**Hand-over after the visit: automatic bag emptying cell**

The customer compounds plastics and empties 25 kg woven sacks of granules by hand. Nobody wants the job, and backs are suffering. They want a fenced automatic cell that takes sacks off pallets, empties them into a hopper, and clears away the empty sacks and pallets. We expect to sell 20 a year.

**What comes in**
- Pallets are 1250 x 1100 mm and 128 mm high. They carry up to nine layers of five sacks (125 kg a layer).
- A sack measures 630 x 415 x 165 mm.

**What it must do**
- Empty 600 sacks an hour.
- Run for 12 minutes on waiting pallets. Trucks are scarce.
- Collect empty pallets for half an hour before a truck takes them away.
- Give each truck opening 1.8 m of clear width.
- Let nothing wider than 50 mm fall into the product.
- Deliver the empty sacks pressed together, not loose.

**What it must fit**
- Floor area is 11.5 x 6 m, cabinet doors shut. Clear height is 4.3 m.
- The customer's rotary valve has a DN250 PN10 flange (EN 1092-1). It hangs under our outlet and needs 1.2 m above the floor.
- No shipped piece may stand higher than 2.8 m, because of the hall door.
- The empty cell may weigh 6 t at most.
- Supply is 400 V three-phase, 10 kW at most, and air at 6 bar.
- The site is a dry indoor hall with forklift traffic.

**Safety**
- Guarding follows ISO 13857 and ISO 13855.
- A load must not drop if power or air fails.

**Money**
- Works cost should stay under 130,000 euros, or the payback no longer convinces them.

# The design

**What 600 sacks an hour means**

A layer of five every 30 s gives the rate. A full pallet of 45 sacks lasts 4.5 minutes and weighs about 1150 kg (45 x 25 + 25). Twelve minutes of reserve needs three waiting pallets; half an hour of empties needs seven.

**1. Lift a whole layer**
- Single sacks would allow 6 s each. The 2.5 m trip to the hopper and back takes 8.3 s at 0.6 m/s, so that loses.
- Five at once leave 30 s. For the bottom layer, two hoist moves of 2217 mm at 0.47 m/s and two trips take 17.8 s. Hooks and locks add 1.4 s and speed ramps about 2 s. Nearly 9 s remain for slow approach and shaking.

**2. Hang the head on ropes, then lock it**
- A rigid mast reaching the bottom layer would rise 2.2 m above the trolley, to 5.7 m. A two-stage mast still needs about 4.6 m. The roof allows 4.3 m.
- Four 6 mm ropes run to two grooved drums. The stroke of 2260 mm takes 5.7 turns; eight are cut, which leaves two dead turns.
- Ropes swing, so the head docks before it travels. Cones with 6 mm tips enter 52 mm holes and catch 23 mm of sway. Two air-driven pins then lock the head.
- Head (estimated at 222 kg) and sacks need 347 x 9.81 x 0.063 = about 215 N m, or 236 N m while accelerating at 1 m/s². The 2.2 kW motor gives 14.7 x 20 x 0.84 = 247 N m. A spring brake holds the load without power.

**3. Grip with hooks**
- Suction leaks through woven cloth. Hooks don't, and a sack about to be cut may be pierced.
- Eight 30 mm shafts carry 72 hooks in two opposed sets. The hooks reach 90 mm into a 165 mm sack, so the layer below stays free.
- One 80 mm air cylinder turns four shafts through a slotted bar. At 3016 N each shaft gets 3016 / 4 x 0.042 = 32 N m at the ends of the stroke and 49 N m in the middle. Check valves keep the hooks shut if air fails.

**4. Carry the trolley on two overhanging beams**
- Front columns beside the pick station would stand in the pallet's way, so the beams reach 1780 mm past them.
- Half of the 735 kg loaded trolley bends each 120 x 120 x 4 tube with 3605 N x 1030 mm when it stands at the front buffers. Over 67,000 mm³ that is about 55 MPa, before the beam's own weight and without help from the fascia.
- Pinions on both ends of one shaft keep the trolley square. Acceleration at 1 m/s², rolling and cutting ask about 1235 N; the drive gives 7.4 x 20 x 0.8 / 0.09 = 1316 N.
- At full speed the trolley brings 735 x 0.6² / 2 = 132 J to buffers rated at 250 J each.

**5. Let the trolley do the cutting**
- The trolley draws the sacks over twelve rotating 250 mm discs, so the cutter needs no feed of its own. The discs cut 65 mm deep and pass 10 mm under the hooks.
- The hooks then open, and the cut sacks drop 65 mm onto a bar grid. Four 80 N/mm mounts under its 92 kg give 9.4 Hz. Two counter-rotating vibrators run at 25 Hz, well above that, and swing it upright.
- A rake on two rodless cylinders then pushes the empty sacks down a chute.

**6. Keep scraps out and press the sacks**
- A screen with round 49 mm holes lies in the hopper. Ledges close its edges, and a strip on one half covers the joint between the two, which come out through side hatches.
- The outlet funnel ends 180 mm square. Its diagonal of 255 mm fits the 260 mm flange bore, so the flange leaves no ledge for granules.
- A screw of 290 mm packs the sacks against a sprung flap. Springs of 4.7 N/mm stretched by 85 mm pull 400 N each; through levers of 125 and 200 mm they hold the mouth shut with 500 N.

**7. One pallet to a conveyor module**
- Five modules of 1850 mm hold the pallet being picked, three waiting and the empties. Each has its own drive and photocell.
- At 5 % rolling resistance a full pallet needs 564 N. A zone's 105 N m on a 40 mm roller radius gives 2625 N.
- The stacker takes ten pallets. Each 80 x 40 x 4 fork then carries 1226 N at 773 mm from its plate, which gives 88 MPa.
- Carriage and ten pallets ask an estimated 4.9 kN; the lift gives 5.1 x 60 x 0.65 / 0.036 = 5.5 kN.

**8. Split the tower for the hall door**
- In one piece it stands 3878 mm high. It parts at bolted plates 1780 mm above the floor.
- The upper half, from outlet flange to chain arm, is 2530 mm high.

**9. Spend money on drives, not on tooling**
- At 20 cells a year no mould or die pays. Frames are sawn tube and laser-cut, bent sheet, welded. Hollow sections also keep the mass down.
- Hooks, locks and ejector use air. Only hoist, travel, lift and forks get inverters; the fixed-speed drives run from plain starters.

**Lines to the moving parts**
- Cables and hose climb the front right column and reach the trolley in an energy chain. Two spring reels feed the head.
- A conduit supplies cutter, shaker and compactor. Floor cables serve conveyor and stacker.

**Making**
- Columns, beams, masts, forks: S235 tube, sawn, drilled, welded, painted.
- Tower panels, hopper, trough: S235 sheet, laser-cut, bent or rolled. Side covers, hood, fence panels and cabinet sheets: DC01.
- Drive shafts, drums, pinions: C45, turned, milled, hobbed.
- Blades: O1 tool steel, hardened and ground. Hooks: 420 stainless, bent, hardened, ground.
- Grid, rake and screen: 304 stainless. The strip on the screen is S235, painted like the ledges.
- Bought: gearmotors, cylinders, bearings, guides, racks, rollers, screw, safety devices and controls.

**Assembly and service**
1. Bolt the lower frame together.
2. On trestles, join cheeks, hopper, blades, grid, ejector and chute. Add the side frames.
3. Set the upper half on the lower and bolt the splices.
4. Roll in the trolley, lower its drives into open slots, close the end beams.
5. Build the head, dock it and reeve the ropes.
6. Add compactor, covers and cable chain.
7. Place conveyor, stacker, fence and cabinet; wire and test.

Once its drive, the side covers and its bearing bolts are off, the blade shaft lifts out upward with its discs.

**Check against the brief**

| Target | Verdict |
|---|---|
| 600 sacks/h | Missed: the cycle fits 30 s, but each truck visit trips a light curtain and stops the drives. With 13 full pallets and one or two stacks of empties to move an hour, a 30 s cycle falls short, so inner guards with a muted light curtain must let the gantry run on. Their place, the muting and the safe distances have to be worked out; the cycle itself is to be tested |
| 12 min reserve | Met: 13.5 min |
| Half an hour of empties | Met: ten pallets, 45 min |
| Openings 1.8 m | Met: 2.03 m between post feet at the narrower one |
| Nothing over 50 mm wide | Met for stiff scraps: slots of 40 x 200 mm would let a flat piece slip through on edge, so the holes are round and measure 49 mm whichever way a scrap turns. Ledges cover the 9 mm gaps at the screen's front and back, and a strip the joint between its halves. Near each corner 48 mm of the side edge stays open, too short for a wider piece; soft scraps and granule flow need a trial |
| Sacks pressed | To be tested |
| Floor 11.5 x 6 m | Met: 10.3 x 5.4 m |
| Height 4.3 m | Met: 3.88 m |
| DN250 flange, 1.2 m | Met: 1.35 m |
| Shipped height 2.8 m | Met: 2.53 m for the upper half, with the compactor shipped on its own; left on the lower frame, it would reach 2.75 m |
| Mass 6 t | Estimated at 4.55 t; to be weighed |
| 10 kW, 400 V | To be tested; motor ratings total 10.2 kW, so the controller staggers the drives. Hoist and travel never run together, and the conveyor feeds only while the hoist stands. That leaves at most 10.2 - 2.2 = 8.0 kW of ratings at once; what the motors draw from the mains is to be measured |
| Air at 6 bar | Not shown yet: it gives 3016 N per hook cylinder, 483 N per lock and 590 N at the rake. What piercing, locking and pushing take has to be measured, and a cylinder that falls short must grow |
| Dry hall with forklift traffic | Paint suits the dry hall. Truck impact stays open: barriers for curtain posts and cabinet have to be placed so that 1.8 m stays clear |
| Load held without power or air | Brakes and check valves provided; to be tested |
| ISO 13857 and 13855 | Missed for access and for reach over the 2 m fence: the gaps beside the tower and its open sides still have to be closed, and a 2 m fence asks up to 600 mm to the head, so it must rise to 2.7 m round the pick station. The taller posts and their feet have to be worked out. The rest is to be tested. The 20 mm fence slots stand about 195 mm from the head when the trolley touches its buffers, and the lowest beam is at 290 mm; stopping distances remain open |
| 130,000 euros | Not costed; decision 9 serves it, but parts and labour must be priced before release |

**Trade-offs I accept, and a hazard I don't**
- Gaps beside the tower and its open sides are watched by two laser scanners, not closed. The fence has no access gate. Someone could get in before the drives stop, so fixed panels and an interlocked gate, locked until all motion has stopped, must close the gaps; the scanners then only bar a restart. Where the gate stands, how its lock is wired and where the customer's granules leave the tower have to be worked out first.
- Hoist and travel drives have only about 5 % in hand while accelerating. That rests on estimated masses and leaves out the rotors' inertia, so I still have to redo the sum with weighed parts; if rated torque falls short, the ramps must be gentler.
- The 10 mm between hooks and blades depends on a well-set dock. The lock pins alone have 3 mm of play in the head's tongues and 1 mm in their lugs, so all tolerances from hook tip to blade have to be added up first.
- The hopper's front and back slope at 44 degrees. That needs a trial with the customer's granules.

The model below doesn't have the taller fence, the tower panels, the gate, the inner guards and the truck barriers yet. I won't release it before they are in.

design.py (build123d, millimetres) builds the pieces and their assembly, and ends with product, the parts list, where each made piece names the folder of its shop programs. Its other words: bodies: what moves as one, the first standing still; joins: how the copies of a body hold; joints: a tree, each at 0 in the pose drawn; stops: copies that meet at the end of a range; loops: pins that close a linkage; couples: gears, screws, belts and cables; springs: their two ends; cables: drawn only; order: each copy with the way it comes from, and how far; show: about six seconds of the product at work; stands: false if it is held, hung or bolted down; mounted: what a wall, door or bench holds; yearly: how many are made in a year; spec: the ratings, loads, sizes and flows of such a product; drives: what moves each axis; tools: tool points with their payload. Part 1 of 7:

FILE: design.py
"""Automatic bag emptying cell: gantry with hook head, cutter and hopper, pallet conveyor, stacker, fence and cabinet.

X runs along the conveyor, Y from the pick station back over the hopper; the origin lies on the floor under the head.
"""

import math
from collections import defaultdict, namedtuple
from contextlib import contextmanager

from build123d import *


# Shop standards
BEND_RATIO = 1.5  # inside radius of all bends, in sheet thicknesses
EDGE_BREAK = 0.3  # on cut edges that a hand meets
APPROACH = 150  # how far a piece is brought in, unless it needs more
PANEL_STEM, PANEL_HOLE = 22, 22.5  # IEC 60947-5-1 panel devices
Metric = namedtuple("Metric", "pitch clearance flats head nut socket")
BORE_PLAY = 0.05  # hubs are bored F8, since the shafts are ground bar h6 as bought
RIVET_NUTS = {5: (7, 11), 6: (9, 14), 8: (11, 16), 10: (13, 20), 12: (16, 24)}  # hole, length as set
SWITCH_HEIGHT, SWITCH_SEAT, SWITCH_GAP, SWITCH_EYE = 12, 6, 2, 18  # proximity switches reach 4
SMALL_GROMMET, LARGE_GROMMET = (36, 30), (60, 54)  # hole, bore
METRIC = {
    4: Metric(0.7, 4.5, 7, 2.8, 3.2, 3),
    5: Metric(0.8, 5.5, 8, 3.5, 4.7, 4),
    6: Metric(1, 6.6, 10, 4, 5.2, 5),
    8: Metric(1.25, 9, 13, 5.3, 6.8, 6),
    10: Metric(1.5, 11, 16, 6.4, 8.4, 8),
    12: Metric(1.75, 13.5, 18, 7.5, 10.8, 10),
    14: Metric(2, 15.5, 21, 8.8, 12.8, 12),
    16: Metric(2, 17.5, 24, 10, 14.8, 14),
    20: Metric(2.5, 22, 30, 12.5, 18, 17),
}
KEYS = {25: (8, 7, 4), 30: (8, 7, 4), 40: (12, 8, 5)}  # DIN 6885 by shaft: width, height, depth in the shaft
KEY_LENGTH, KEY_CLEARANCE = {25: 40, 30: 40, 40: 80}, 0.3
END_WASHER = (32, 5)
CLEVIS_PIN, PIN_HOLE, PIN_GRIP, PIN_WASHER, SPLIT_PIN = (12, 35), 12.2, 25, 2.5, (3.2, 29.5)  # ISO 2341 B; its cross hole and how far that lies from the head

# Materials and finishes
S235, DC01, C45, INOX = "mild steel S235", "steel DC01", "steel C45", "stainless steel 304"
BLACK, DARK, GREY, WHITE = "#1d1e20 paint", "#36383b paint", "#b9bdc4 paint", "#dfe1e5 paint"
YELLOW, BLUE, BEIGE, ZINC = "#f0c020 paint", "#0f72bd paint", "#cfc497 paint", "zinc steel"

# Bought drives, bearings and guides
Gearmotor = namedtuple("Gearmotor", "centres width bore motor length circle bolt ratio")
HOIST_GEAR = Gearmotor(90, 130, 40, 200, 340, 130, 10, 20)
TRAVEL_GEAR = Gearmotor(90, 130, 30, 176, 350, 130, 10, 20)
CUTTER_GEAR = Gearmotor(90, 130, 40, 176, 310, 130, 10, 5)
COMPACTOR_GEAR = Gearmotor(90, 130, 40, 176, 280, 130, 10, 60)
LIFT_GEAR = Gearmotor(75, 110, 30, 160, 300, 115, 8, 60)
FORK_GEAR = Gearmotor(63, 100, 25, 140, 295, 95, 8, 5)
HOIST_UNIT = "worm gearbox 090, 20:1, with IEC 100L motor 2.2 kW 400 V, spring brake 32 N m and encoder"
TRAVEL_UNIT = "worm gearbox 090, 20:1, with IEC 90S motor 1.1 kW 400 V, spring brake 16 N m and encoder"
CUTTER_UNIT = "worm gearbox 090, 5:1, with IEC 90L motor 1.5 kW 400 V"
COMPACTOR_UNIT = "worm gearbox 090, 60:1, with IEC 90S motor 1.1 kW 400 V"
LIFT_UNIT = "worm gearbox 075, 60:1, with IEC 80 motor 0.75 kW 400 V, spring brake 8 N m and encoder"
FORK_UNIT = "worm gearbox 063, 5:1, with IEC 71 motor 0.37 kW 400 V, spring brake 4 N m and absolute encoder"
SLEEVE_WALL, SLEEVE_COLLAR, GEAR_SPACER = 9, 18, 25
ENCODER, ENCODER_PLUG = 58, 63
Bearing = namedtuple("Bearing", "length width bolts flange hub height rim grub")
BEARINGS = {  # UCFL205, UCFL206 and UCFL208
    25: Bearing(130, 68, 99, 14, 27, 35.8, 34, 6),
    30: Bearing(148, 80, 117, 13, 29, 40.2, 42, 6),
    40: Bearing(175, 100, 144, 15, 36, 51.2, 54, 8),
}
BEARING_HOLE, BEARING_BOLT, RING_SETBACK = 16, 14, 2
AirCylinder = namedtuple("AirCylinder", "bore stroke square body cap bolts bolt collar rod shoulder thread pitch thread_length")
HOOK_CYLINDER = AirCylinder(80, 100, 93, 228, 38, 72, 10, 45, 25, 46, 20, 1.5, 40)  # ISO 15552
LOCK_CYLINDER = AirCylinder(32, 40, 45, 134, 27, 32.5, 6, 30, 12, 26, 10, 1.25, 22)
REED_SWITCH = (6, 5, 24)
StudRoller = namedtuple("StudRoller", "diameter width gap stud length pitch thread")
WHEEL, SHEAVE = StudRoller(100, 32, 3, 20, 30, 2.5, 30), StudRoller(136, 24, 3, 20, 20, 2.5, 20)
CAM_ROLLER = StudRoller(32, 14, 1, 12, 25, 1.5, 13)  # KR32, on the hook cranks and at the trolley's sides
GUIDE_RAIL, GUIDE_BLOCK, GUIDE_BOLTS, GUIDE_SEAT, GUIDE_PITCH = (23, 22), (84, 48, 40), 35, 13, 60  # profile rail, size 25
GUIDE_UNIT = "profile rail 25, cut to length, with two carriages of 26.5 kN"
MODULE, GEAR_WIDTH, GEAR_HUB, BACKLASH = 3, 30, 24, 0.25
TOOTH_PITCH, RACK_HEIGHT = math.pi * MODULE, 30
PINION_BORE, PINION_HUB, PINION_KEY = 30, 56, 27

# Tower
COLUMN = (150, 150, 5)
COLUMN_X, TOWER_Y, TOWER_DEPTH = 925, 2175, 2300
INSIDE_X, OUTSIDE_X = COLUMN_X - COLUMN[0] / 2, COLUMN_X + COLUMN[0] / 2
TOWER_FRONT, TOWER_BACK = TOWER_Y - (TOWER_DEPTH + COLUMN[1]) / 2, TOWER_Y + (TOWER_DEPTH + COLUMN[1]) / 2
CLEAR_WIDTH, CLEAR_DEPTH = 2 * INSIDE_X, TOWER_DEPTH - COLUMN[1]
BASE_PLATE, SPLICE_LEVEL, SPLICE_PLATE = (260, 260, 20), 1780, 12
SPLICE_BOLTS = (((108, -45), (108, 45)), ((-45, 108), (45, 108)))
CROSS_HEIGHT, CROSS_LEVELS, UPPER_CROSS_LEVEL = 330, (490, 1350), 1810
INFILL_HEIGHT, INFILL_LEVELS, INFILL_SETBACK = 262, (822, 1086), 28
CROSS_BEVEL, PANEL_END = 40, (230, 42, 4)
SILL_LEVEL, SIDE_BEAM_LEVEL = 460, 1880
FRAME_SHEET, COVER_SHEET = 3, 2
BRACE, BRACE_TOP, BRACE_FOOT, BRACE_LUG, BRACE_EYE = (30, 30, 2), 1660, 750, 10, 50
BRACE_RUN, BRACE_DROP = CLEAR_DEPTH / 2 - BRACE_EYE + BRACE_FOOT, BRACE_TOP - SILL_LEVEL - CROSS_HEIGHT - BRACE_EYE

# Gantry beams
RAIL_TUBE, BEAM_BOTTOM, BEAM_TOP, BEAM_SHEET = (120, 120, 4), 3375, 3610, 4
BEAM_FRONT, BEAM_JOINT, BEAM_REAR, BEAM_PLATE, RIB_BOSS = -820, 700, 3710, 10, (26, 30, 50)
RAIL_TUBE_X, RAIL_TUBE_TOP = OUTSIDE_X - BEAM_SHEET - RAIL_TUBE[0] / 2, BEAM_BOTTOM + RAIL_TUBE[1]
RAIL_TUBE_FACE = RAIL_TUBE_X - RAIL_TUBE[0] / 2
RAIL, RAIL_X, RAIL_LENGTH = (40, 8), 940, 4100
END_BEAM_BOLTS = [(x, z) for x in (980, 1022) for z in (3420, 3540)] + [(898, 3472)]  # the last takes the buffer's push
RACK_X, TRAVEL_RACK_TEETH, RACK_LEAD, TRAVEL_PINION = 897, 292, 13, 60  # the lead: teeth ahead of the pinion at the pick station

# Hopper and cutter
CHEEK_X, CHEEK_SHEET, CHEEK_BOTTOM, CHEEK_TOP = 770, 6, 2230, 2720
CHEEK_BOLTS = (((1000, 2275), (1000, 2475)), ((3325, 2480), (3325, 2660)))
CHEEK_SPACER = (30, 8)
HOPPER_Y, HOPPER_TOP, HOPPER_BOTTOM, HOPPER_SHEET = 2030, 2340, 1540, 3
HOPPER_MOUTH, HOPPER_THROAT, OUTLET_HEIGHT = (1520, 2060), 400, 170
FUNNEL = (395, 180, 165)  # a funnel in the outlet box leaves no ledge: mouth, throat, height
OUTLET_FLANGE, OUTLET_BORE, OUTLET_BOLTS = (420, 20), 260, (350, 12)  # a pad tapped M20 for the rotary valve's flange, EN 1092-1 DN250 PN10
HATCH, HATCH_LEVEL, HATCH_RIM = (560, 340), 540, 36  # the screen's halves come out through it
WINDOW, WINDOW_LEVEL, WINDOW_PANE = (320, 340), 920, 4
SCREEN_RISE, SCREEN_LEDGE, SCREEN_SHEET = 260, (764, 40, 8), 6  # the ledges at front and back fill the hopper's width
SCREEN_HOLE, SCREEN_HOLES, SCREEN_PITCH = 49, (10, 6), 66  # round holes, which give a flat scrap no wider way on edge
HOPPER_SCREEN = [HOPPER_THROAT + (mouth - HOPPER_THROAT) * SCREEN_RISE / (HOPPER_TOP - HOPPER_BOTTOM) for mouth in HOPPER_MOUTH]
RAMP_ROLLER = 108
RAMP = [(1060 + 155 * k, 2400 + 55 * k) for k in range(4)]
BLADE_Y, BLADE_Z, BLADE_SHAFT, BLADE_SHAFT_ENDS = 1750, 2565, 40, (-830, 1295)
BLADE, BLADE_THICKNESS, BLADE_BEVEL, BLADE_LAND, BLADES, BLADE_PITCH = 250, 3, 15, 0.2, 12, 110
BLADE_STACK = (BLADES - 1) * BLADE_PITCH + BLADE_THICKNESS
BLADE_SPACER, BLADE_COLLAR = (48.3, 4), [(68, 0), (70, 1), (70, 24), (68, 25)]
CUTTER_GEAR_X = 1210
BLADE_KEYWAYS = [(-110, 1480), (CUTTER_GEAR_X, KEY_LENGTH[BLADE_SHAFT])]  # the long one runs out at the left end

# Shaker grid, ejector and chute
GRID_BAR, GRID_TOP, GRID_ENDS = (6, 40), 2560, (1900, 3090)
GRID_TUBE, GRID_SIDE_X, GRID_TUBES_Y, GRID_FOOT = (40, 80, 3), 670, (1930, 3000), (60, 8)
GRID_FRAME_TOP = GRID_TOP - GRID_BAR[1]
GRID_UNDERSIDE = GRID_FRAME_TOP - GRID_TUBE[1]
MOUNT_X, MOUNT, MOUNT_PLATE, MOUNT_STUD, SHAKE = 735, (50, 50), 2.5, (10, 28), 2
MOUNT_LEVEL = GRID_FRAME_TOP - MOUNT[1]
VIBRATOR_X, VIBRATOR_Y, VIBRATOR_AXIS = 660, 2480, 70  # abreast of the grid's centre of mass
VIBRATOR_FOOT, VIBRATOR_PLATE = 14, 12
RAKE_Y, RAKE_TOP, RAKE_SHEET, EJECT, EJECTOR_SLIDE, EJECTOR_CAP = 1990, 2615, 4, 1150, 120, 35
RAKE_WIDTH, RAKE_FACE, RAKE_BACK, RAKE_RAMP, RAKE_SLOPE = 1270, -25, 60, 130, 35  # its face parks ahead of the sacks and runs 25 past the bars' ends
EJECTOR_LEVEL, EJECTOR_END = RAKE_TOP - RAKE_SHEET - 23, RAKE_Y + EJECT + EJECTOR_SLIDE / 2 + EJECTOR_CAP
EJECTOR_Y, EJECTOR_DEPTH, EJECTOR_BOLTS = RAKE_Y + EJECT / 2, 50, (EJECT + EJECTOR_SLIDE + EJECTOR_CAP, 26)
EJECTOR_SLOT, SLOT_WASHER = 12, 1.6  # the rear cap locates a cylinder; its front cap is bolted through slots, which leave 3 each way
VIBRATOR_WAY, EJECTOR_WAY = (VIBRATOR_Y + 150, BLADE_Z - 110), (EJECTOR_END + 50, EJECTOR_LEVEL)  # cables and air lines pass the cheeks here
CHUTE_START, CHUTE_SLOPE, CHUTE_LENGTH = (3060, 2495), 40, 550

# Trolley
TRAVEL, OVERTRAVEL = 2500, 80
SLOW_DOWN, FINAL_LIMIT = 200, 20  # a flag begins so far before its working position and ends so far past it; braking takes 180
TROLLEY_X, TROLLEY_PLATE, TROLLEY_TAIL = 840, 12, 650
BUFFER, BUFFER_STUD, BUFFER_PAD, BUFFER_X, BUFFER_Z = (70, 70), (12, 20), 10, 828, 3500  # the trolley at full speed brings 130 J
TROLLEY_NOSE = BEAM_FRONT - BEAM_PLATE + BUFFER[1] + OVERTRAVEL + BUFFER_PAD
TROLLEY_TUBE, TROLLEY_TUBE_Y, DECK_LEVEL, DECK_SHEET, DECK_LENGTH = (80, 80, 4), 300, 3480, 4, 1160
DECK_TOP, TROLLEY_BOTTOM = DECK_LEVEL + DECK_SHEET, DECK_LEVEL - TROLLEY_TUBE[1]
WHEEL_Y, WHEEL_Z = 560, RAIL_TUBE_TOP + RAIL[1] + WHEEL.diameter / 2
WHEEL_SEAT = RAIL_X - WHEEL.width / 2 - WHEEL.gap
SIDE_ROLLER_Y, SIDE_LUG, SIDE_LUG_LEVEL, SIDE_PLAY, SIDE_SETTING = 610, 12, 3418, 1.5, 3  # the beams are straightened to 1 after welding, and each roller is set to them in a slot
HOME_SWITCH, DOCK_SWITCH_Y = (-420, BEAM_BOTTOM + 85), 150
TRAVEL_SWITCH, SWITCH_NUT, SWITCH_PLUG = (18, 1, 45), (24, 4), 15  # IEC 60947-5-2 barrel: thread, pitch, length; its lock nut's flats and height
TRAVEL_FLAG, TRAVEL_SWITCH_GAP = (20, 10), 4  # each travel switch reaches 8, and is screwed in to this gap with the trolley in mid-track
TRAVEL_SWITCH_PROUD = RAIL_TUBE_FACE - TRAVEL_FLAG[1] - TRAVEL_SWITCH_GAP - TROLLEY_X - TROLLEY_PLATE
TRAVEL_SHAFT, TRAVEL_SHAFT_Y = 30, 230
TRAVEL_SHAFT_Z = RAIL_TUBE_TOP + RACK_HEIGHT - MODULE + MODULE * TRAVEL_PINION / 2
TRAVEL_SHAFT_END = RACK_X + GEAR_WIDTH / 2
TRAVEL_KEYWAYS = [(k * (TRAVEL_SHAFT_END - PINION_KEY), KEY_LENGTH[TRAVEL_SHAFT]) for k in (-1, 0, 1)]
GUARD_OUTLINE, GUARD_WIDTH = [(235, -75), (235, 0), (125, 22), (55, 110)], 60

# Hoist
HOIST_STROKE = 2260  # the bottom layer lies at 2217
HOIST_SHAFT, HOIST_SHAFT_Y, HOIST_SHAFT_Z, HOIST_BRACKET_X, HOIST_BRACKET = 40, -60, 3695, 500, 15
TORQUE_TOE = (HOIST_SHAFT_Y + TROLLEY_TUBE_Y + TROLLEY_TUBE[0] / 2, 30)  # the hoist's torque plate runs under the motor onto the front cross tube: reach, height
ROPE, ROPE_X, ROPE_STAGGER, ROPE_Y = 6, 420, 39, 490  # four wire ropes
SHEAVE_RADIUS, SHEAVE_Z, DRUM_RADIUS = 60, 3425, 63  # to the rope's middle
DRUM_CORE, DRUM_CREST, DRUM_RIM, DRUM_HUB, DRUM_LENGTH = 2 * DRUM_RADIUS - ROPE, 124, 152, 70, 188
DRUM_FLANGE, DRUM_END, CLAMP_LAND = 4, ROPE_X + 75, 22
GROOVE_PITCH, GROOVE_TURNS, GROOVE_RELIEF = 7, 8, 9  # 5.7 working turns and two dead ones; a rope runs off at 2.5 degrees at most
GROOVE = 2.5
DRUM_BAYS = [(z, z + GROOVE_TURNS * GROOVE_PITCH) for z in (DRUM_FLANGE + GROOVE_RELIEF, DRUM_FLANGE + GROOVE_RELIEF + 2 * ROPE_STAGGER)]
DRUM_BODY, ROPE_WANDER = DRUM_BAYS[1][1] + CLAMP_LAND + DRUM_FLANGE, HOIST_STROKE / (math.tau * DRUM_RADIUS) * GROOVE_PITCH
DRUM = [(DRUM_RIM - 2, 0), (DRUM_RIM, 1), (DRUM_RIM, DRUM_BODY - 1), (DRUM_RIM - 2, DRUM_BODY), (DRUM_HUB, DRUM_BODY), (DRUM_HUB, DRUM_LENGTH - 1), (DRUM_HUB - 2, DRUM_LENGTH)]
KEEPER_GAP, KEEPER_PIN, DRUM_KEEPERS, SHEAVE_KEEPER = 1.5, 8, (-30, -150), 20  # keepers hold a slack rope in its groove; their angles
REEL, REEL_DROP, REEL_OUTLET, REELS_X = (260, 80), 142, 110, (0, -90)  # spring reels for the head's cable and hose
HOIST_KEYWAYS = [(k * ROPE_X, KEY_LENGTH[HOIST_SHAFT]) for k in (-1, 0, 1)]

# Dock and head locks
DOCK_LEVEL, DOCK_SHEET, DOCK_LENGTH, DOCK_WIDTH, DOCK_RIB = 3060, 6, 640, 150, 50
CONE, CONE_TIP, CONE_Y = 50, 6, 262  # the cones catch a head that sways by 23
CONE_SHANK, CONE_POINT = 75, 60  # the shanks are in their holes before the lock tongues reach their slots
LOCK_AXIS, LOCK_FACE, LOCK_LUG_Y = 40, 99, 17
LOCK_PIN = [(19, 0), (19.9, 0.5), (19.9, 56), (16, 61)]

# Hook head
HEAD_LEVEL, HEAD, HEAD_SHEET = 2790, (1430, 1500, 110), 3
HOOK_SHAFT, HOOK_AXIS, HOOK_SHAFT_PITCH = 30, 35, 155
HOOK_SHAFTS_X = [(k - 3.5) * HOOK_SHAFT_PITCH for k in range(8)]
HOOKS_Y = [-690, *[-525 + 140 * k for k in range(8)]]  # the first stands outside the rib
HOOK_WIRE, HOOK_RADIUS, HOOK_KNEE, HOOK_TAIL, HOOK_ARC, HOOK_CLOSED = 10, 120, 20, 14, 96, 170
HOOK_TIP, HOOK_BEVEL, HOOK_LAND, HOOK_FACETS = 30, 10, 0.3, 6
HOOK_PIN = (4, 28)  # ISO 8752, through shaft and hook
HOOK_SPOKE = math.sqrt((HOOK_RADIUS - HOOK_KNEE) ** 2 - HOOK_KNEE ** 2)
HOOK_LEAD = math.degrees(math.atan2(HOOK_KNEE, HOOK_SPOKE))
RIB_Y, RIB_SHEET, RIB_TOP, RIB_FLANGE, RIB_LENGTH = 600, 5, 170, 55, 1380
RIB_MIDDLE = (HEAD_SHEET + RIB_TOP) / 2
BUSH, BUSH_FLANGE, COLLAR, COLLAR_RIM, CRANK_HUB = 34, 1.5, 6, 44, 54
CRANK_PIN, CRANK_Y, CRANK_PLATE = (-HOOK_CYLINDER.stroke / 2, 42), 570, 12
YOKE_Y, YOKE_PLATE, YOKE_TOP, YOKE_GUIDES, YOKE_GUIDE_Z = 577, 10, 160, (-380, 240), 137
YOKE_PLAY = 1  # between a guide's shoulder and its washer, since the bar is plate as rolled
YOKE_SHOULDER, YOKE_GRIP = (RIB_Y - YOKE_Y + s * (YOKE_PLATE + YOKE_PLAY) / 2 for s in (-1, 1))
YOKE_GUIDE = [(32, 0), (32, YOKE_SHOULDER), (18, YOKE_SHOULDER), (18, YOKE_GRIP - 0.5), (17, YOKE_GRIP)]
HOOK_CYLINDER_X, HOOK_CYLINDER_Z, HOOK_BRACKET, YOKE_TAB = 60, 222, 16, 12
ROPE_LUG, JAW_GAP, ROPE_ADJUSTER = 10, 12, 270
SPINE = (100, 50, 3)
SPINE_TOP = RIB_TOP + SPINE[1]
CONE_SEAT = DOCK_LEVEL - HEAD_LEVEL - SPINE_TOP
DOCK_CONE = [(CONE + 12, 0), (CONE + 12, CONE_SEAT), (CONE, CONE_SEAT), (CONE, CONE_SEAT + CONE_SHANK), (CONE_TIP, CONE_SEAT + CONE_SHANK + CONE_POINT)]
ROPE_EYE, TROLLEY_BOX, DECK_CABLE_WAY = 35, (620, 520), (250, 100)
HEAD_BOX, HEAD_BOX_LEVEL = (220, 80, 60), RIB_TOP + HEAD_SHEET
LAYER_SENSOR, LAYER_SENSOR_X, SIGHT_HOLE = (40, 24, 55), -2 * HOOK_SHAFT_PITCH, 22  # it looks down between two hook shafts

# End beams, hood and side covers
END_BEAM_WIDTH, EYE_BOLT_X = 2090, 810
HOOD_X, HOOD_FRONT, HOOD_CHAMFER, HOOD_BOTTOM, HOOD_SKIRT, HOOD_CREASE = 920, -800, 110, 2905, 2815, 2960
HOOD_SEAM = HOOD_FRONT + HOOD_CHAMFER + 5
HOOD_BRACKETS = ((HOOD_X, 3010), (HOOD_X + 14, 2880))
HOOD_CELL, HOOD_CELL_TILT, HOOD_CELL_EYE = (-450, 3140), -25, -40
HOOD_BEAM = (HOOD_CELL[0] + HOOD_CELL_EYE * math.cos(math.radians(HOOD_CELL_TILT)), HOOD_CELL[1] + HOOD_CELL_EYE * math.sin(math.radians(HOOD_CELL_TILT)))
DOCK_APPROACH = 215
COVER_ENDS, COVER_BULGE, COVER_SEAM, COVER_BOTTOM = (1105, 3330), 120, 2690, 2395
COVER_RECESS, RECESS_LEVEL = 32, 3082
COVER_PROFILE = [(COVER_BULGE, COVER_SEAM), (COVER_BULGE, RECESS_LEVEL - 88), (COVER_BULGE - COVER_RECESS, RECESS_LEVEL - 58),
                 (COVER_BULGE - COVER_RECESS, RECESS_LEVEL + 58), (COVER_BULGE, RECESS_LEVEL + 88), (COVER_BULGE, 3290), (0, BEAM_BOTTOM)]
TRIM_PROFILE = [(COVER_SHEET, 2135), (COVER_SHEET, 2185), (COVER_BULGE - COVER_SHEET, 2280), (COVER_BULGE - COVER_SHEET, COVER_BOTTOM + 35)]
STRIPE, STRIPE_Y = (1500, 36), 1900
CORNER_PLATE, CORNER_CHAMFER = 170, 140
CUTTER_HATCH, CUTTER_HATCH_AT = (370, 235), (1370, 2552)
GEAR_POSTS, GEAR_PLATE = ((-113, -90), (-113, 90), (113, -90), (113, 20)), 10

# Sack compactor
AUGER_Y, AUGER_Z, AUGER, AUGER_PITCH, TROUGH_RADIUS, TROUGH_TOP = 3620, 1420, 290, 250, 160, 2130
NOZZLE, NOZZLE_FLANGE, NOZZLE_JOINT, NOZZLE_END = (324, 4), (400, 10), 1010, 1630
AUGER_START, AUGER_JOURNAL, THRUST_PLATE, COMPACTOR_POST = -744, 40, 16, 80
THRUST_FACE = CHEEK_X + BEAM_SHEET + THRUST_PLATE
COMPACTOR_GEAR_X = THRUST_FACE + COMPACTOR_POST + GEAR_PLATE + COMPACTOR_GEAR.width / 2
BARREL, BARREL_SHEET, WEAR_BAR, WEAR_BARS = 250, 3, (30, 12), 6  # the screw's last turn runs 2 clear in a barrel, whose bars keep the sacks from turning with it
FLAP, FLAP_SHEET, FLAP_SWING, FLAP_HINGE, FLAP_LUG, FLAP_LUG_Y = 340, 6, 60, (-ROPE_EYE, 200), 12, 46  # the hinge counts from the middle of the mouth
FLAP_SPRING, FLAP_SPRING_AT, SPRING_SADDLE = (6.5, 50, 46, 385, 470), (185, 75), 8  # wire, outside, coils, free and fitted length
SPRING_EYE, SPRING_EYE_HOLE = (20, 20, 4), 8  # reach, width, thickness
STOP_STATION, STOP_SCREWS = (3700, 1690), (40, 54)

# Cable chain and junction boxes
CHAIN_X, CHAIN_SECTION, CHAIN_TRAY_LEVEL, CHAIN_TOP = 985, (100, 34), 3650, 3870
CHAIN_START, CHAIN_BEND, CHAIN_ANCHOR, CHAIN_LINK, CHAIN_WALL = 120, 1850, 1340, 46, 12
CHAIN_LOW, CHAIN_HIGH = CHAIN_TRAY_LEVEL + FRAME_SHEET + CHAIN_SECTION[1] / 2, CHAIN_TOP - CHAIN_SECTION[1] / 2
CHAIN_WAY = (54, 14)
CHAIN_TRAY_ENDS, TRAY_BRACKETS_Y = (780, 2900), (820, 1500, 2600)
TOP_BOX_Y, SILL_BOX, EJECTOR_VALVE = 1090, (1600, 605), (1220, 1975)

# Pallet conveyor
MODULE_LENGTH, MODULES_X = 1850, [-5450 + 1850 * k for k in range(5)]
ROLLER, ROLLER_TOP, ROLLERS = 80, 280, 10
ROLLER_Z = ROLLER_TOP - ROLLER / 2
WEB_FRONT, WEB_REAR, CHANNEL_BOTTOM, CHANNEL_TOP, CHANNEL_FLANGE, CHANNEL_SHEET = -780, 655, 150, 275, 60, 4
CHAIN_PITCH, CHAIN_ROLLER, CHAIN_PLATE, SPROCKET_TEETH = 15.875, 10.16, 14.7, 15  # ISO 606 10B-1
SPROCKET_RADIUS = CHAIN_PITCH / 2 / math.sin(math.pi / SPROCKET_TEETH)
ROLLER_PITCH, DRIVE_CENTRES = 11.5 * CHAIN_PITCH, 10.5 * CHAIN_PITCH  # loops of 38 and 36 links
DRIVE_ANGLE = math.degrees(math.acos(ROLLER_PITCH / 2 / DRIVE_CENTRES))
DRIVE_Z = ROLLER_Z - DRIVE_CENTRES * math.sin(math.radians(DRIVE_ANGLE))
SPROCKET_ROWS, MOTOR_PLATE_Y, MOTOR_PLATE = (604, 632), 556, 8
BEARER_X, BEARER, BEARER_SHEET, FEET_Y = 630, (130, 70), 6, (-810, 685)
COVER_RAIL, CHAIN_COVER = (20, 20), 4
PALLET_LANE, GUIDE_BAR, GUIDE_LEAD = 1120, (20, 12), 30  # the guides leave a pallet 10 on each side; their ends lead in at 30 degrees
CENTRING_ZONE, CENTRING_PLATE, CENTRING_RAMP = 3, (1500, 8), 950
BEARER_ENDS = (WEB_FRONT - CHANNEL_FLANGE - 10, WEB_REAR + CHANNEL_FLANGE + 10)
SIDE_GUIDE, PHOTOCELL_X, PHOTOCELL_Z, PHOTOCELL_MAST = (50, 60, 2), 390, 212, 238
STOP_PLATE = (78, 96)
STOP_BAIL, STOP_BAIL_X = (16, 800, 370, 32), -305  # rod, width, leg, bend radius

# Pallet stacker; x counts from its middle
STACKER_X, MAST, MAST_X, MAST_Y, MAST_TOP, MAST_FOOT, MAST_CAP = 1920, (80, 160, 6), 460, 815, 1790, 12, 10
MAST_FACE, MAST_BACK = MAST_X - MAST[0] / 2, MAST_Y + MAST[1] / 2
OUTRIGGER, MAST_SCREWS = (80, 120, 4), (780, 855, 930, 1590, 1670, 1750)
LIFT_RANGE, LIFT_RUNNERS_Z = (-135, 265), (700, 1076)
LIFT_FLAG, STACK_SENSOR = (MAST_Y + 48, 900), 145  # the sensor sees the deck of the tenth pallet of the raised stack
LIFT_RAIL_START = LIFT_RUNNERS_Z[0] + LIFT_RANGE[0] - GUIDE_BLOCK[0] / 2
LIFT_RAIL = LIFT_RUNNERS_Z[1] + LIFT_RANGE[1] + GUIDE_BLOCK[0] / 2 - LIFT_RAIL_START
LIFT_PINION, LIFT_RACK_TEETH, LIFT_SHAFT, LIFT_SHAFT_Z = 24, 56, 30, 790
LIFT_SHAFT_Y, LIFT_SHAFT_END = MAST_BACK + RACK_HEIGHT - MODULE + MODULE * LIFT_PINION / 2, MAST_X + GEAR_WIDTH / 2
LIFT_KEYWAYS = [(k * (LIFT_SHAFT_END - PINION_KEY), KEY_LENGTH[LIFT_SHAFT]) for k in (-1, 0, 1)]
RAIL_PAD, RUNNER_SHIM = (40, 8), 2
CARRIAGE_X, CARRIAGE_PLATE, APRON_Y, APRON_SHEET = MAST_FACE - RAIL_PAD[1] - GUIDE_BLOCK[2] - RUNNER_SHIM, 8, 748, 5
ARM, ARM_BOTTOM, ARM_END = (60, 100, 6), 542, 2620
ARM_X, ARM_TOP = CARRIAGE_X - CARRIAGE_PLATE - ARM[0] / 2, ARM_BOTTOM + ARM[1]
STACKER_DECK, STACKER_DECK_Y = (890, 1550), 1845
FORK, FORK_X, FORK_TIP, FORK_STROKE, FORK_PLATE = (80, 40, 4), 245, -590, 1200, 10
FORK_TOP = ARM_BOTTOM - GUIDE_BLOCK[2] - FORK_PLATE
APRON_BOTTOM, APRON_HOLES = FORK_TOP + 18, ((48, 828), (20, 860))
FORK_RUNNERS_Y = (815, 1071)  # ten pallets pull each front runner down with 5.5 kN, on the two screws over it
FORK_RAIL_START = FORK_RUNNERS_Y[0] - GUIDE_BLOCK[0] / 2
FORK_RAIL = FORK_RUNNERS_Y[1] + FORK_STROKE + GUIDE_BLOCK[0] / 2 - FORK_RAIL_START
SPINDLE, SPINDLE_LEAD, SPINDLE_Z, SPINDLE_PLATE = 32, 32, 590, 10  # ball screw
BALL_NUT, BALL_NUT_FLANGE, BALL_NUT_Y = (50, 80), (80, 12, 65), 1040
FORK_GEAR_Y = ARM_END + SPINDLE_PLATE + GEAR_SPACER + FORK_GEAR.width / 2

# Fence
BAY, FENCE_HEIGHT = 1000, 2000
POST = (50, 50, 3)
POST_CAP = 3
PANEL_SHEET, PANEL_GAP = 1.5, 3
FENCE_RIB, RIB_LEVELS = 100, (240, 800, 1360, 1920)  # cold-formed equal angle
FIELD_LEVELS = [(low + high) / 2 for low, high in zip(RIB_LEVELS, RIB_LEVELS[1:])]
FIELD_HEIGHT = RIB_LEVELS[1] - RIB_LEVELS[0] - FENCE_RIB * math.sqrt(2)
EAR_STAGGER, EAR = 110, (80, 50)
CHEVRON, CHEVRON_PITCH, CHEVRON_ROWS = (104, 20), 64, 78  # ISO 13857 lets a slot of 20 stand 120 from the head, which keeps 275
FOOT_SHEET, FOOT_SOLE, FOOT_WIDTH, FOOT_REACH, FOOT_BOLTS = 5, 10, 130, 95, (55, 120)
POST_SLEEVE = 16
FENCE_LEFT, FENCE_RIGHT, FENCE_FRONT, FENCE_BACK, FENCE_REAR = -6720, 3300, -1050, 1050, 3100
FRONT_RUN_START, BACK_RUN_START, LEFT_RUN_START = -4100, -1150, 980
CURTAIN_POST, CURTAIN_HEIGHT, CURTAIN_Y = (60, 120, 3), 1810, -1290
CURTAIN_PAIRS = ((-6660, -4280), (970, 3255))
CURTAIN_LENGTH, CURTAIN_LEVEL, CURTAIN_CAP = 1420, 985, 15  # the lowest beam lies 290 over the floor, as ISO 13855 asks
SCANNER, SCANNER_PLANE = (80, 95), 67  # two laser scanners watch the floor under the tower and the conveyor, the gaps in the fence and the compactor's mouth
SCANNERS = ((COLUMN_X, 1240, 0), (STACKER_X, -450, 180))  # x, y, turn

# Control cabinet; x and y count from its middle
CABINET_PLACE, CABINET, CABINET_LEVEL, DOOR_DEPTH, DOOR_GAP = (-80, -1370), (720, 300, 1445), 285, 25, 2
CABINET_SIDE, CABINET_BACK, CABINET_TOP = CABINET[0] / 2, CABINET[1] / 2, CABINET_LEVEL + CABINET[2]
SHELL_FRONT, SHELL_LIP = DOOR_DEPTH + DOOR_GAP - CABINET_BACK, 22
DOOR_GRIP = DOOR_DEPTH + DOOR_GAP + COVER_SHEET
SEAL_LINE, SEAL, SEAL_RIB = (CABINET[0] - 34, CABINET[2] - 40), (10, 7), (3, 20)  # the door's ribs squeeze the foam by 2
PLINTH_FOOT, PLINTH_TAPER, PLINTH_PLATE = (760, 340), 40, 5
PLINTH_RISE = CABINET_LEVEL - 2 * PLINTH_PLATE - 0.5
FASCIA, FASCIA_LEVEL, BEZEL = (486, 916, 60), 1234, (22, 10)
SCREEN, SCREEN_LEVEL, BUTTON_LEVEL, BUTTON_PITCH, STOP_LEVEL = (270, 198), 1535, 1358, 105, 1255
DOOR_LOCK_X, DOOR_LOCK_LEVELS, HINGE_LEVELS, HINGE_LEAF, HINGE_OFFSET = 320, (490, 1510), (480, 1520), 4, 6.75
VENT, VENT_CUTOUT, VENT_Y, FAN_LEVEL, OUTLET_LEVEL = 150, 116, 20, 400, 1600
BEACON, AIR_UNIT, ISOLATOR = (-295, 90), (20, 1255), (20, 1330)
BACKPLATE, BACKPLATE_Y, BACKPLATE_LEVEL = (640, 1320), 128, 1020
DIN_RAIL, DIN_LEVELS, INVERTER_LEVEL, DUCT_LEVELS = (35, 7.5, 540), (1570, 1330, 560, 1110), 880, (1450, 1205, 700)  # IEC 60715 top-hat rail
STARTERS_X, INVERTERS_X, SUPPLY_BREAKER_X, FUSES_X = range(-240, 241, 48), (-200, -80, 20, 120), -140, 210
FLOOR_DUCT, FLOOR_DUCT_X, FLOOR_DUCT_START = (150, 60, 1200), -260, -1170
ENTRY, ENTRY_WINDOW, ENTRY_SCREWS = (200, 110, 4), (156, 72), (180, 90)  # all leads pass the floor in one sealed frame
ENTRY_AT = (FLOOR_DUCT_X - CABINET_PLACE[0], 16)

# Cables and hoses
MAINS, MOTOR_CABLE, LIGHT_CABLE, SIGNAL, WIRE, HOSE, CONDUIT = 18, 11, 9, 5, 4, 8, 34
RISER_X, RISER_PITCH, RISER_PIPE, RISER_LENGTH = 981, 22, (14, 1), 300
RISER_COVER, RISER_COVER_ENDS, HAND_HOLES = (84, 40), (830, 1765), ((-1, 110), (1, 920), (1, 1690))  # hand holes: the column's side, level
REEL_FEED_X, GLAND_DEPTH = 135, 8
EARTH_LOOP_TOP = 520  # the door's earth lead rises in a slack loop by the lower hinge, so that the door opens right round
RISERS_Y = [TOWER_Y - TOWER_DEPTH / 2 + (k - 1.5) * RISER_PITCH for k in range(4)]

# Pallets and sacks
PALLET, PALLET_BOARD, PALLET_BLOCK, PALLET_STEP = (1250, 1100), (140, 18), 74, 400
PALLET_HEIGHT = 3 * PALLET_BOARD[1] + PALLET_BLOCK
SACK, SACK_EDGE = (630, 415, 165), 55
QUEUE = {0: 4, -2170: 9, -3950: 9, -5770: 9}  # layers of five sacks, by the pallet's x
STACKED_PALLETS = 3
PICKED = [f"sack {k}" for k in range(1, 6)]
PICK = HEAD_LEVEL - ROLLER_TOP - PALLET_HEIGHT - QUEUE[0] * SACK[2]  # the head's way down to the top layer


# ---------------------------------------------------------------- Sketches and features

X, Y, Z = Vector(1, 0, 0), Vector(0, 1, 0), Vector(0, 0, 1)
ADD, CUT = Mode.ADD, Mode.SUBTRACT
SIDES = (1, -1)
HAND = {1: "right", -1: "left"}
ACROSS = {"x": (Plane.YZ, X), "y": (Plane.XZ, Y), "z": (Plane.XY, Z)}  # sketches read (y, z), (x, z) and (x, y)


def span(size, middle=0):
    return middle - size / 2, middle + size / 2


def polar(radius, angle, about=(0, 0)):
    return about[0] + radius * math.cos(math.radians(angle)), about[1] + radius * math.sin(math.radians(angle))


def bolt_circle(diameter, count=4, about=(0, 0)):
    return [polar(diameter / 2, (k + 0.5) * 360 / count, about) for k in range(count)]


def row(count, pitch, middle=0):
    return [middle + (k - (count - 1) / 2) * pitch for k in range(count)]


def corners(width, height, about=(0, 0)):
    return [(u, v) for u in span(width, about[0]) for v in span(height, about[1])]


def bend_zone(thickness):
    """The outside radius of a bend."""
    return (BEND_RATIO + 1) * thickness


def outline(*points):
    """A sketch through corners (u, v); (u, v, radius) rounds one."""
    edges, ends = [], []
    for before, corner, after in zip(points[-1:] + points[:-1], points, points[1:] + points[:1]):
        here = Vector(*corner[:2])
        if len(corner) == 2 or not corner[2]:
            ends.append((here, here))
            continue
        back, on = (Vector(*before[:2]) - here).normalized(), (Vector(*after[:2]) - here).normalized()
        half = math.acos(back.dot(on)) / 2
        ends.append((here + back * corner[2] / math.tan(half), here + on * corner[2] / math.tan(half)))
        crown = here + (back + on).normalized() * corner[2] * (1 / math.sin(half) - 1)
        edges.append(Edge.make_three_point_arc(ends[-1][0], crown, ends[-1][1]))
    edges += [Edge.make_line(a[1], b[0]) for a, b in zip(ends, ends[1:] + ends[:1]) if (a[1] - b[0]).length > 1e-6]
    return Face(Wire(edges))


def symmetric(*points):
    """A sketch from its right half."""
    return outline(*points, *[(-p[0], *p[1:]) for p in points[::-1] if p[0]])


def rectangle(width, height, radius=0, about=(0, 0)):
    (u0, u1), (v0, v1) = span(width, about[0]), span(height, about[1])
    return outline((u0, v0, radius), (u1, v0, radius), (u1, v1, radius), (u0, v1, radius))


def slot(length, width, about=(0, 0), angle=0):
    return Pos(*about) * Rot(0, 0, angle) * rectangle(length, width, width / 2)


def open_slot(width, centre):
    """A shaft drops into it from above."""
    return slot(400, width, (centre[0], centre[1] + 200 - width / 2), 90)


def folded(thickness, *points):
    """The section of a bent sheet: one face runs through the points, the metal lies to their left."""
    path = [Vector(*p) for p in points]
    lefts = [Z.cross(b - a).normalized() for a, b in zip(path, path[1:])]
    near, far = [], []
    for point, before, after in zip(path, lefts[:1] + lefts, lefts + lefts[-1:]):
        turn = before.cross(after).Z
        radii = (bend_zone(thickness), BEND_RATIO * thickness)[:: 1 if turn > 0 else -1] if abs(turn) > 1e-6 else (0, 0)
        other = point + (before + after) * thickness / (1 + before.dot(after))
        near.append((point.X, point.Y, radii[0]))
        far.append((other.X, other.Y, radii[1]))
    return outline(*near, *far[::-1])


def extruded(sketches, axis, start, end, mode=ADD):
    """Extrudes one sketch or several along an axis, from start to end."""
    plane, way = ACROSS[axis]
    faces = [Pos(way * min(start, end)) * (plane * s) for s in (sketches if isinstance(sketches, list) else [sketches])]
    extrude(faces, amount=abs(end - start), dir=way, mode=mode)


def block(xs, ys, zs, mode=ADD):
    with Locations((sum(xs) / 2, sum(ys) / 2, sum(zs) / 2)):
        Box(*(abs(b - a) for a, b in (xs, ys, zs)), mode=mode)


def rounds(diameter, axis, start, end, spots=((0, 0),), mode=ADD):
    extruded([Pos(*spot) * Face(Wire.make_circle(diameter / 2)) for spot in spots], axis, start, end, mode)


def holes(diameter, axis, start, end, spots=((0, 0),)):
    rounds(diameter, axis, start, end, spots, CUT)


def box_section(section, axis, start, end):
    """A hollow section to EN 10219: width, height, wall."""
    width, height, wall = section
    extruded(rectangle(width, height, 2 * wall), axis, start, end)
    extruded(rectangle(width - 2 * wall, height - 2 * wall, wall), axis, start, end, CUT)


def channel_section(width, height, wall, start, end):
    """A cold-formed channel along x, on its back."""
    extruded(symmetric((width / 2, 0), (width / 2, height), (width / 2 - wall, height), (width / 2 - wall, wall)), "x", start, end)


def revolved(profile):
    """A round body about z through (diameter, z)."""
    revolve(Plane.XZ * outline((0, profile[0][1]), *[(d / 2, z) for d, z in profile], (0, profile[-1][1])), Axis.Z)


def screw_holes(piece):
    """The clearance and tapped holes of all screws that the layout puts into this piece."""
    if HOLES[piece]:
        add([Solid.make_cylinder(d / 2, depth, Plane(start, z_dir=way)) for start, way, d, depth in HOLES[piece]], mode=CUT)


# ---------------------------------------------------------------- Fasteners, keys and switches

def hexagon(flats):
    return outline(*[polar(flats / math.sqrt(3), 60 * k) for k in range(6)])


def hex_bolt(size, length):
    with BuildPart() as part:
        extruded(hexagon(METRIC[size].flats), "z", 0, METRIC[size].head)
        rounds(size, "z", -length, 0)
    return part.part


def rivet_thread(size):
    return [thread(False, size, (0, 0, 0), (0, 0, -RIVET_NUTS[size][1]))]


def cap_screw(size, length):
    with BuildPart() as part:
        rounds(METRIC[size].flats, "z", 0, size)
        rounds(size, "z", -length, 0)
        extruded(hexagon(METRIC[size].socket), "z", size / 2, size, CUT)
    return part.part


def button_screw(size, length):
    head, height = 1.75 * size, 0.55 * size
    with BuildPart() as part:
        revolved([(size, -length), (size, 0), (head, 0), (head, height / 3), (head / 2, height)])
        extruded(hexagon(METRIC[size].socket - 1), "z", height / 3, height, CUT)
    return part.part


def grub_screw(size, length):
    with BuildPart() as part:
        rounds(size, "z", -length, 0)
        extruded(hexagon(size / 2), "z", -size / 2, 0, CUT)
    return part.part


def hex_nut(size):
    with BuildPart() as part:
        extruded(hexagon(METRIC[size].flats), "z", 0, METRIC[size].nut)
        holes(size, "z", 0, METRIC[size].nut)
    return part.part


def thin_nut(size):
    with BuildPart() as part:
        extruded(hexagon(METRIC[size].flats), "z", 0, size / 2)
        holes(size, "z", 0, size / 2)
    return part.part


def washer_shape(bore, diameter, thickness):
    with BuildPart() as part:
        rounds(diameter, "z", 0, thickness)
        holes(bore, "z", 0, thickness)
    return part.part


def make_washer_m6():
    return washer_shape(6.4, 12, SLOT_WASHER)


def make_washer_m12():
    return washer_shape(13, 24, PIN_WASHER)


def clevis_pin_shape(head):
    with BuildPart() as part:
        diameter, length = CLEVIS_PIN
        revolved([(diameter - 3, -length), (diameter, 2.5 - length), (diameter, 0), (20, 0), (20, head - 1), (18, head)])
        holes(SPLIT_PIN[0], "x", *span(diameter), [(0, -SPLIT_PIN[1])])
    return part.part


def make_clevis_pin():
    return clevis_pin_shape(4)


def make_load_pin():
    return clevis_pin_shape(30)


def make_split_pin():
    """Drawn with its legs bent round the pin."""
    with BuildPart() as part:
        wire, reach = SPLIT_PIN[0] - 0.1, CLEVIS_PIN[0] / 2
        across = span(wire + 0.1)
        rounds(2 * reach + wire, "z", *across)
        holes(2 * reach + 0.05, "z", *across)
        block((-1, 2 * reach), span(4 * reach), across, CUT)
        rounds(wire, "x", -reach - wire / 4, reach + wire / 4)
        rounds(2 * wire, "z", *across, [(reach + wire, 0)])
        holes(wire, "z", *across, [(reach + wire, 0)])
    return part.part


def keyed_bore(shaft, start, end):
    """A bore along z with its keyway toward +x."""
    width, height, depth = KEYS[shaft]
    holes(shaft + BORE_PLAY, "z", start, end)
    block((0, shaft / 2 + height - depth + KEY_CLEARANCE), span(width), (start, end), CUT)


def keyed_shaft(diameter, ends, keyways):
    """Ground bar along z with keyways (middle, length) toward +x."""
    width, _, depth = KEYS[diameter]
    rounds(diameter, "z", *ends)
    extruded([slot(length, width, (0, middle), 90) for middle, length in keyways], "x", diameter / 2 - depth, diameter / 2, CUT)


def parallel_key(shaft, length, middle=0):
    """A key as it lies in its shaft."""
    width, height, depth = KEYS[shaft]
    extruded(slot(length, width, (0, middle), 90), "x", shaft / 2 - depth, shaft / 2 - depth + height)


def make_small_key():
    with BuildPart() as part:
        parallel_key(30, KEY_LENGTH[30])
    return part.part


def make_large_key():
    with BuildPart() as part:
        parallel_key(40, KEY_LENGTH[40])
    return part.part


def rivet_nut_grip_shape(size, wall):
    """Drawn as set, with its bulge behind the wall."""
    with BuildPart() as part:
        diameter, length = RIVET_NUTS[size]
        rounds(diameter, "z", -length, 0)
        rounds(diameter + 3, "z", -wall - 1.5, -wall)
        holes(size, "z", -length, 0)
    return part.part


def make_rivet_nut_m5_grip_2():
    return rivet_nut_grip_shape(5, 2)


def make_rivet_nut_m5_grip_3():
    return rivet_nut_grip_shape(5, 3)


def make_rivet_nut_m6_grip_3():
    return rivet_nut_grip_shape(6, 3)


def make_rivet_nut_m6_grip_4():
    return rivet_nut_grip_shape(6, 4)


def make_rivet_nut_m6_grip_5():
    return rivet_nut_grip_shape(6, 5)


def make_rivet_nut_m8_grip_4():
    return rivet_nut_grip_shape(8, 4)


def make_rivet_nut_m10_grip_5():
    return rivet_nut_grip_shape(10, 5)


def make_rivet_nut_m12_grip_5():
    return rivet_nut_grip_shape(12, 5)


def grommet_shape(sizes):
    with BuildPart() as part:
        hole, bore = sizes
        revolved([(1.02 * hole, -7), (1.02 * hole, 0), (hole + 5, 0), (hole + 5, 2)])
        holes(bore, "z", -7, 2)
    return part.part


def make_small_grommet():
    return grommet_shape(SMALL_GROMMET)


def make_large_grommet():
    return grommet_shape(LARGE_GROMMET)


def make_earth_stud():
    with BuildPart() as part:
        revolved([(22, 0), (22, 2), (12, 2), (12, 12), (6, 12), (6, 16)])
    return part.part


def make_travel_flag():
    """What a travel switch sees."""
    with BuildPart() as part:
        block(span(TRAVEL_FLAG[0]), span(SLOW_DOWN + FINAL_LIMIT), (0, TRAVEL_FLAG[1]))
    return part.part


def make_travel_switch():
    """Its origin is where its lock nut bears; it looks toward -z."""
    with BuildPart() as part:
        (diameter, _, length), (flats, height) = TRAVEL_SWITCH, SWITCH_NUT
        face = -TROLLEY_PLATE - TRAVEL_SWITCH_PROUD
        revolved([(diameter - 1, face), (diameter, face + 0.5), (diameter, face + length)])
        rounds(12, "z", face + length, face + length + SWITCH_PLUG)
        extruded(hexagon(flats), "z", 0, height)
    return part.part


def make_proximity_switch():
    with BuildPart() as part:
        extruded(rectangle(26, 40, 3, (0, 8)), "z", 0, SWITCH_HEIGHT)
        rounds(8, "y", -22, -12, [(0, 6)])
        holes(8, "z", SWITCH_SEAT, SWITCH_HEIGHT, [(x, 0) for x in span(16)])
        screw_holes("Proximity switch")
    return part.part


# ---------------------------------------------------------------- Bought drives, bearings and guides

def motor_stations(gear):
    """Along the motor's axis: its flange, the start of its fan cowl, its end."""
    flange = round(1.65 * gear.centres)
    return flange, flange + round(0.62 * gear.length), flange + gear.length

def gear_outline(teeth):
    """Involute teeth of 20 degrees; the first lies on +x."""
    pitch, pressure = MODULE * teeth / 2, math.radians(20)
    base, root, tip = pitch * math.cos(pressure), pitch - 1.25 * MODULE, pitch + MODULE

    def half_angle(radius):
        roll = math.acos(min(base / radius, 1))
        return math.degrees((TOOTH_PITCH / 2 - BACKLASH) / (2 * pitch) + math.tan(pressure) - pressure - math.tan(roll) + roll)

    radii = [max(root, base) + (tip - max(root, base)) * k / 4 for k in range(5)]
    edges = []
    for k in range(teeth):
        middle, following = 360 * k / teeth, 360 * (k + 1) / teeth
        for s in SIDES:
            edges.append(Edge.make_spline([Vector(polar(r, middle + s * half_angle(r))) for r in radii]))
            if root < base:
                edges.append(Edge.make_line(*[polar(r, middle + s * half_angle(base)) for r in (root, base)]))
        edges.append(Edge.make_three_point_arc(*[polar(tip, middle + s * half_angle(tip)) for s in (-1, 0, 1)]))
        edges.append(Edge.make_three_point_arc(*[polar(root, a) for a in (middle + half_angle(root), (middle + following) / 2, following - half_angle(root))]))
    return Face(Wire(edges))


def stud_thread(roller):
    return [thread(True, roller.stud, (0, 0, roller.thread - roller.length), (0, 0, -roller.length), roller.pitch)]


def rod_thread(air):
    return [thread(True, air.thread, (0, 0, air.shoulder), (0, 0, air.shoulder + air.thread_length), air.pitch)]


def gearbox_shape(piece, gear):
    """The hollow shaft lies along z, the worm along x."""
    with BuildPart() as part:
        c, flange = gear.centres, motor_stations(gear)[0]
        extruded(rectangle(2.05 * c, 2.5 * c, 0.5 * c, (0, 0.22 * c)), "z", *span(gear.width - 30))
        for z in row(5, (gear.width - 26) / 4):
            extruded(rectangle(2.2 * c, 2.64 * c, 0.15 * c, (0, 0.22 * c)), "z", *span(5, z))  # ribs
        rounds(gear.circle + 3 * gear.bolt, "z", *span(gear.width))
        rounds(c, "x", -1.15 * c, flange, [(c, 0)])
        rounds(0.9 * gear.motor, "x", flange - 12, flange, [(c, 0)])
        holes(gear.bolt + 1, "z", *span(gear.width), corners(1.9 * c, 2.34 * c, (0, 0.22 * c)))
        holes(gear.bore + 2 * SLEEVE_WALL + 0.1, "z", *span(gear.width))
        holes(1.5 * c + 6, "z", *span(0.4 * c + 0.2))
        holes(0.5 * c + 4, "x", *span(c + 0.2), [(c, 0)])
        holes(20.1, "x", -c, flange, [(c, 0)])
        screw_holes(piece)
    return part.part


def make_hoist_gearbox():
    return gearbox_shape("Hoist gearbox", HOIST_GEAR)


def make_travel_gearbox():
    return gearbox_shape("Travel gearbox", TRAVEL_GEAR)


def make_cutter_gearbox():
    return gearbox_shape("Cutter gearbox", CUTTER_GEAR)


def make_compactor_gearbox():
    return gearbox_shape("Compactor gearbox", COMPACTOR_GEAR)


def make_lift_gearbox():
    return gearbox_shape("Lift gearbox", LIFT_GEAR)


def make_fork_gearbox():
    return gearbox_shape("Fork gearbox", FORK_GEAR)


def worm_wheel_shape(piece, gear):
    with BuildPart() as part:
        ends = -gear.width / 2 + 1, gear.width / 2 + SLEEVE_COLLAR
        rounds(gear.bore + 2 * SLEEVE_WALL, "z", *ends)
        rounds(1.5 * gear.centres - 1, "z", *span(0.4 * gear.centres))
        keyed_bore(gear.bore, *ends)
        screw_holes(piece)
    return part.part


def make_hoist_worm_wheel():
    return worm_wheel_shape("Hoist worm wheel", HOIST_GEAR)


def make_travel_worm_wheel():
    return worm_wheel_shape("Travel worm wheel", TRAVEL_GEAR)


def make_cutter_worm_wheel():
    return worm_wheel_shape("Cutter worm wheel", CUTTER_GEAR)


def make_compactor_worm_wheel():
    return worm_wheel_shape("Compactor worm wheel", COMPACTOR_GEAR)


def make_lift_worm_wheel():
    return worm_wheel_shape("Lift worm wheel", LIFT_GEAR)


def make_fork_worm_wheel():
    return worm_wheel_shape("Fork worm wheel", FORK_GEAR)


def motor_shape(gear, encoder=False):
    """Finned stator housing with terminal box and fan cowl."""
    with BuildPart() as part:
        d, axis = gear.motor, [(gear.centres, 0)]
        flange, cowl, end = motor_stations(gear)
        rounds(d, "x", cowl, end, axis)
        fillet(part.edges().group_by(Axis.X)[-1], 0.12 * d)
        rounds(0.84 * d, "x", flange, cowl, axis)
        rounds(0.94 * d, "x", flange, flange + 25, axis)
        extruded([Pos(*axis[0]) * Rot(0, 0, 18 * k) * rectangle(0.12 * d, 4, 0, (0.44 * d - 1, 0)) for k in range(20)], "x", flange + 30, cowl)
        extruded(rectangle(0.52 * d, 0.52 * d, 8, (flange + 0.5 * d, 0)), "y", gear.centres - 0.3 * d, gear.centres - 0.85 * d)
        holes(20.1, "x", flange, cowl, axis)
        holes(0.5 * d + 1, "x", flange + 30, cowl - 20, axis)
        holes(0.86 * d, "x", cowl, end - 8, axis)
        extruded([slot(0.55 * d, 5, (gear.centres, z)) for z in row(5, 0.09 * d)], "x", cowl, end, CUT)  # air grille
        if encoder:
            holes(SIGNAL + 3, "y", gear.centres - d, gear.centres, [(cowl + ENCODER_PLUG, 0)])
    return part.part


def make_hoist_motor():
    return motor_shape(HOIST_GEAR, encoder=True)


def make_travel_motor():
    return motor_shape(TRAVEL_GEAR, encoder=True)


def make_cutter_motor():
    return motor_shape(CUTTER_GEAR)


def make_compactor_motor():
    return motor_shape(COMPACTOR_GEAR)


def make_lift_motor():
    return motor_shape(LIFT_GEAR, encoder=True)


def make_fork_motor():
    return motor_shape(FORK_GEAR, encoder=True)


def rotor_shape(gear):
    """Worm, squirrel cage and fan on one shaft."""
    with BuildPart() as part:
        axis = [(gear.centres, 0)]
        flange, cowl, end = motor_stations(gear)
        rounds(20, "x", 2 - gear.centres, end - 12, axis)
        rounds(0.5 * gear.centres - 1, "x", *span(gear.centres), axis)
        rounds(0.5 * gear.motor, "x", flange + 40, cowl - 30, axis)
        extruded([Pos(*axis[0]) * Rot(0, 0, 60 * k) * rectangle(0.36 * gear.motor, 3, 0, (0.18 * gear.motor + 6, 0)) for k in range(6)], "x", end - 32, end - 14)
    return part.part


def make_hoist_rotor():
    return rotor_shape(HOIST_GEAR)


def make_travel_rotor():
    return rotor_shape(TRAVEL_GEAR)


def make_cutter_rotor():
    return rotor_shape(CUTTER_GEAR)


def make_compactor_rotor():
    return rotor_shape(COMPACTOR_GEAR)


def make_lift_rotor():
    return rotor_shape(LIFT_GEAR)


def make_fork_rotor():
    return rotor_shape(FORK_GEAR)


def brake_shape(gear):
    with BuildPart() as part:
        axis, cowl = [(gear.centres, 0)], motor_stations(gear)[1]
        rounds(0.6 * gear.motor, "x", cowl, cowl + 14, axis)
        rounds(0.72 * gear.motor, "x", cowl + 14, cowl + 50, axis)
        holes(20.2, "x", cowl, cowl + 50, axis)
    return part.part


def make_hoist_brake():
    return brake_shape(HOIST_GEAR)


def make_travel_brake():
    return brake_shape(TRAVEL_GEAR)


def make_lift_brake():
    return brake_shape(LIFT_GEAR)


def make_fork_brake():
    return brake_shape(FORK_GEAR)


def encoder_shape(gear):
    with BuildPart() as part:
        axis, cowl = [(gear.centres, 0)], motor_stations(gear)[1]
        rounds(ENCODER, "x", cowl + 50, cowl + 76, axis)
        holes(20.2, "x", cowl + 50, cowl + 76, axis)
    return part.part


def make_hoist_encoder():
    return encoder_shape(HOIST_GEAR)


def make_travel_encoder():
    return encoder_shape(TRAVEL_GEAR)


def make_lift_encoder():
    return encoder_shape(LIFT_GEAR)


def make_fork_encoder():
    return encoder_shape(FORK_GEAR)


def bearing_housing_shape(shaft):
    with BuildPart() as part:
        unit = BEARINGS[shaft]
        ear = (unit.length - unit.bolts) / 2
        extruded(symmetric((unit.width / 5, -unit.width / 2, ear), (unit.length / 2, -ear, ear), (unit.length / 2, ear, ear), (unit.width / 5, unit.width / 2, ear)), "z", 0, unit.flange)
        rounds(unit.width - 4, "z", 0, unit.hub)
        holes(unit.rim + 0.1, "z", 0, unit.hub)
        holes(unit.rim + 12.1, "z", *span(10.1, unit.hub / 2))
        holes(BEARING_HOLE, "z", 0, unit.flange, [(x, 0) for x in span(unit.bolts)])
    return part.part


def make_spindle_bearing_housing():
    return bearing_housing_shape(25)


def make_small_bearing_housing():
    return bearing_housing_shape(30)


def make_large_bearing_housing():
    return bearing_housing_shape(40)


def bearing_ring_shape(piece, shaft):
    with BuildPart() as part:
        unit = BEARINGS[shaft]
        rounds(unit.rim, "z", RING_SETBACK, unit.height)
        rounds(unit.rim + 12, "z", *span(10, unit.hub / 2))  # the row of balls
        holes(shaft, "z", 0, unit.height)
        screw_holes(piece)
    return part.part


def make_spindle_bearing_ring():
    return bearing_ring_shape("Spindle bearing ring", 25)


def make_small_bearing_ring():
    return bearing_ring_shape("Small bearing ring", 30)


def make_large_bearing_ring():
    return bearing_ring_shape("Large bearing ring", 40)


def reed_switches(air):
    """Where the two switches lie on a barrel: the middles of their tops."""
    return [(air.square / 4, (air.square - 3) / 2 + REED_SWITCH[1], z) for z in span(air.stroke, -air.body / 2)]


def cylinder_shape(piece, air):
    with BuildPart() as part:
        extruded(rectangle(air.square - 3, air.square - 3, 8), "z", -air.body, 0)
        for z in (-air.cap, -air.body):
            extruded(rectangle(air.square, air.square, 5), "z", z, z + air.cap)
        rounds(air.collar, "z", 0, air.shoulder - 10)
        for x, y, z in reed_switches(air):
            block(span(REED_SWITCH[0], x), (y - REED_SWITCH[1], y), span(REED_SWITCH[2], z))
        holes(air.bore, "z", air.cap - air.body, -air.cap)
        holes(air.rod + 0.1, "z", -air.cap, air.shoulder)
        holes(air.bolt + 4, "y", air.square / 2 - 8, air.square / 2, [(0, -air.cap / 2), (0, air.cap / 2 - air.body)])  # ports
        screw_holes(piece)
    return part.part


def make_hook_cylinder():
    return cylinder_shape("Hook cylinder", HOOK_CYLINDER)


def make_lock_cylinder():
    return cylinder_shape("Lock cylinder", LOCK_CYLINDER)
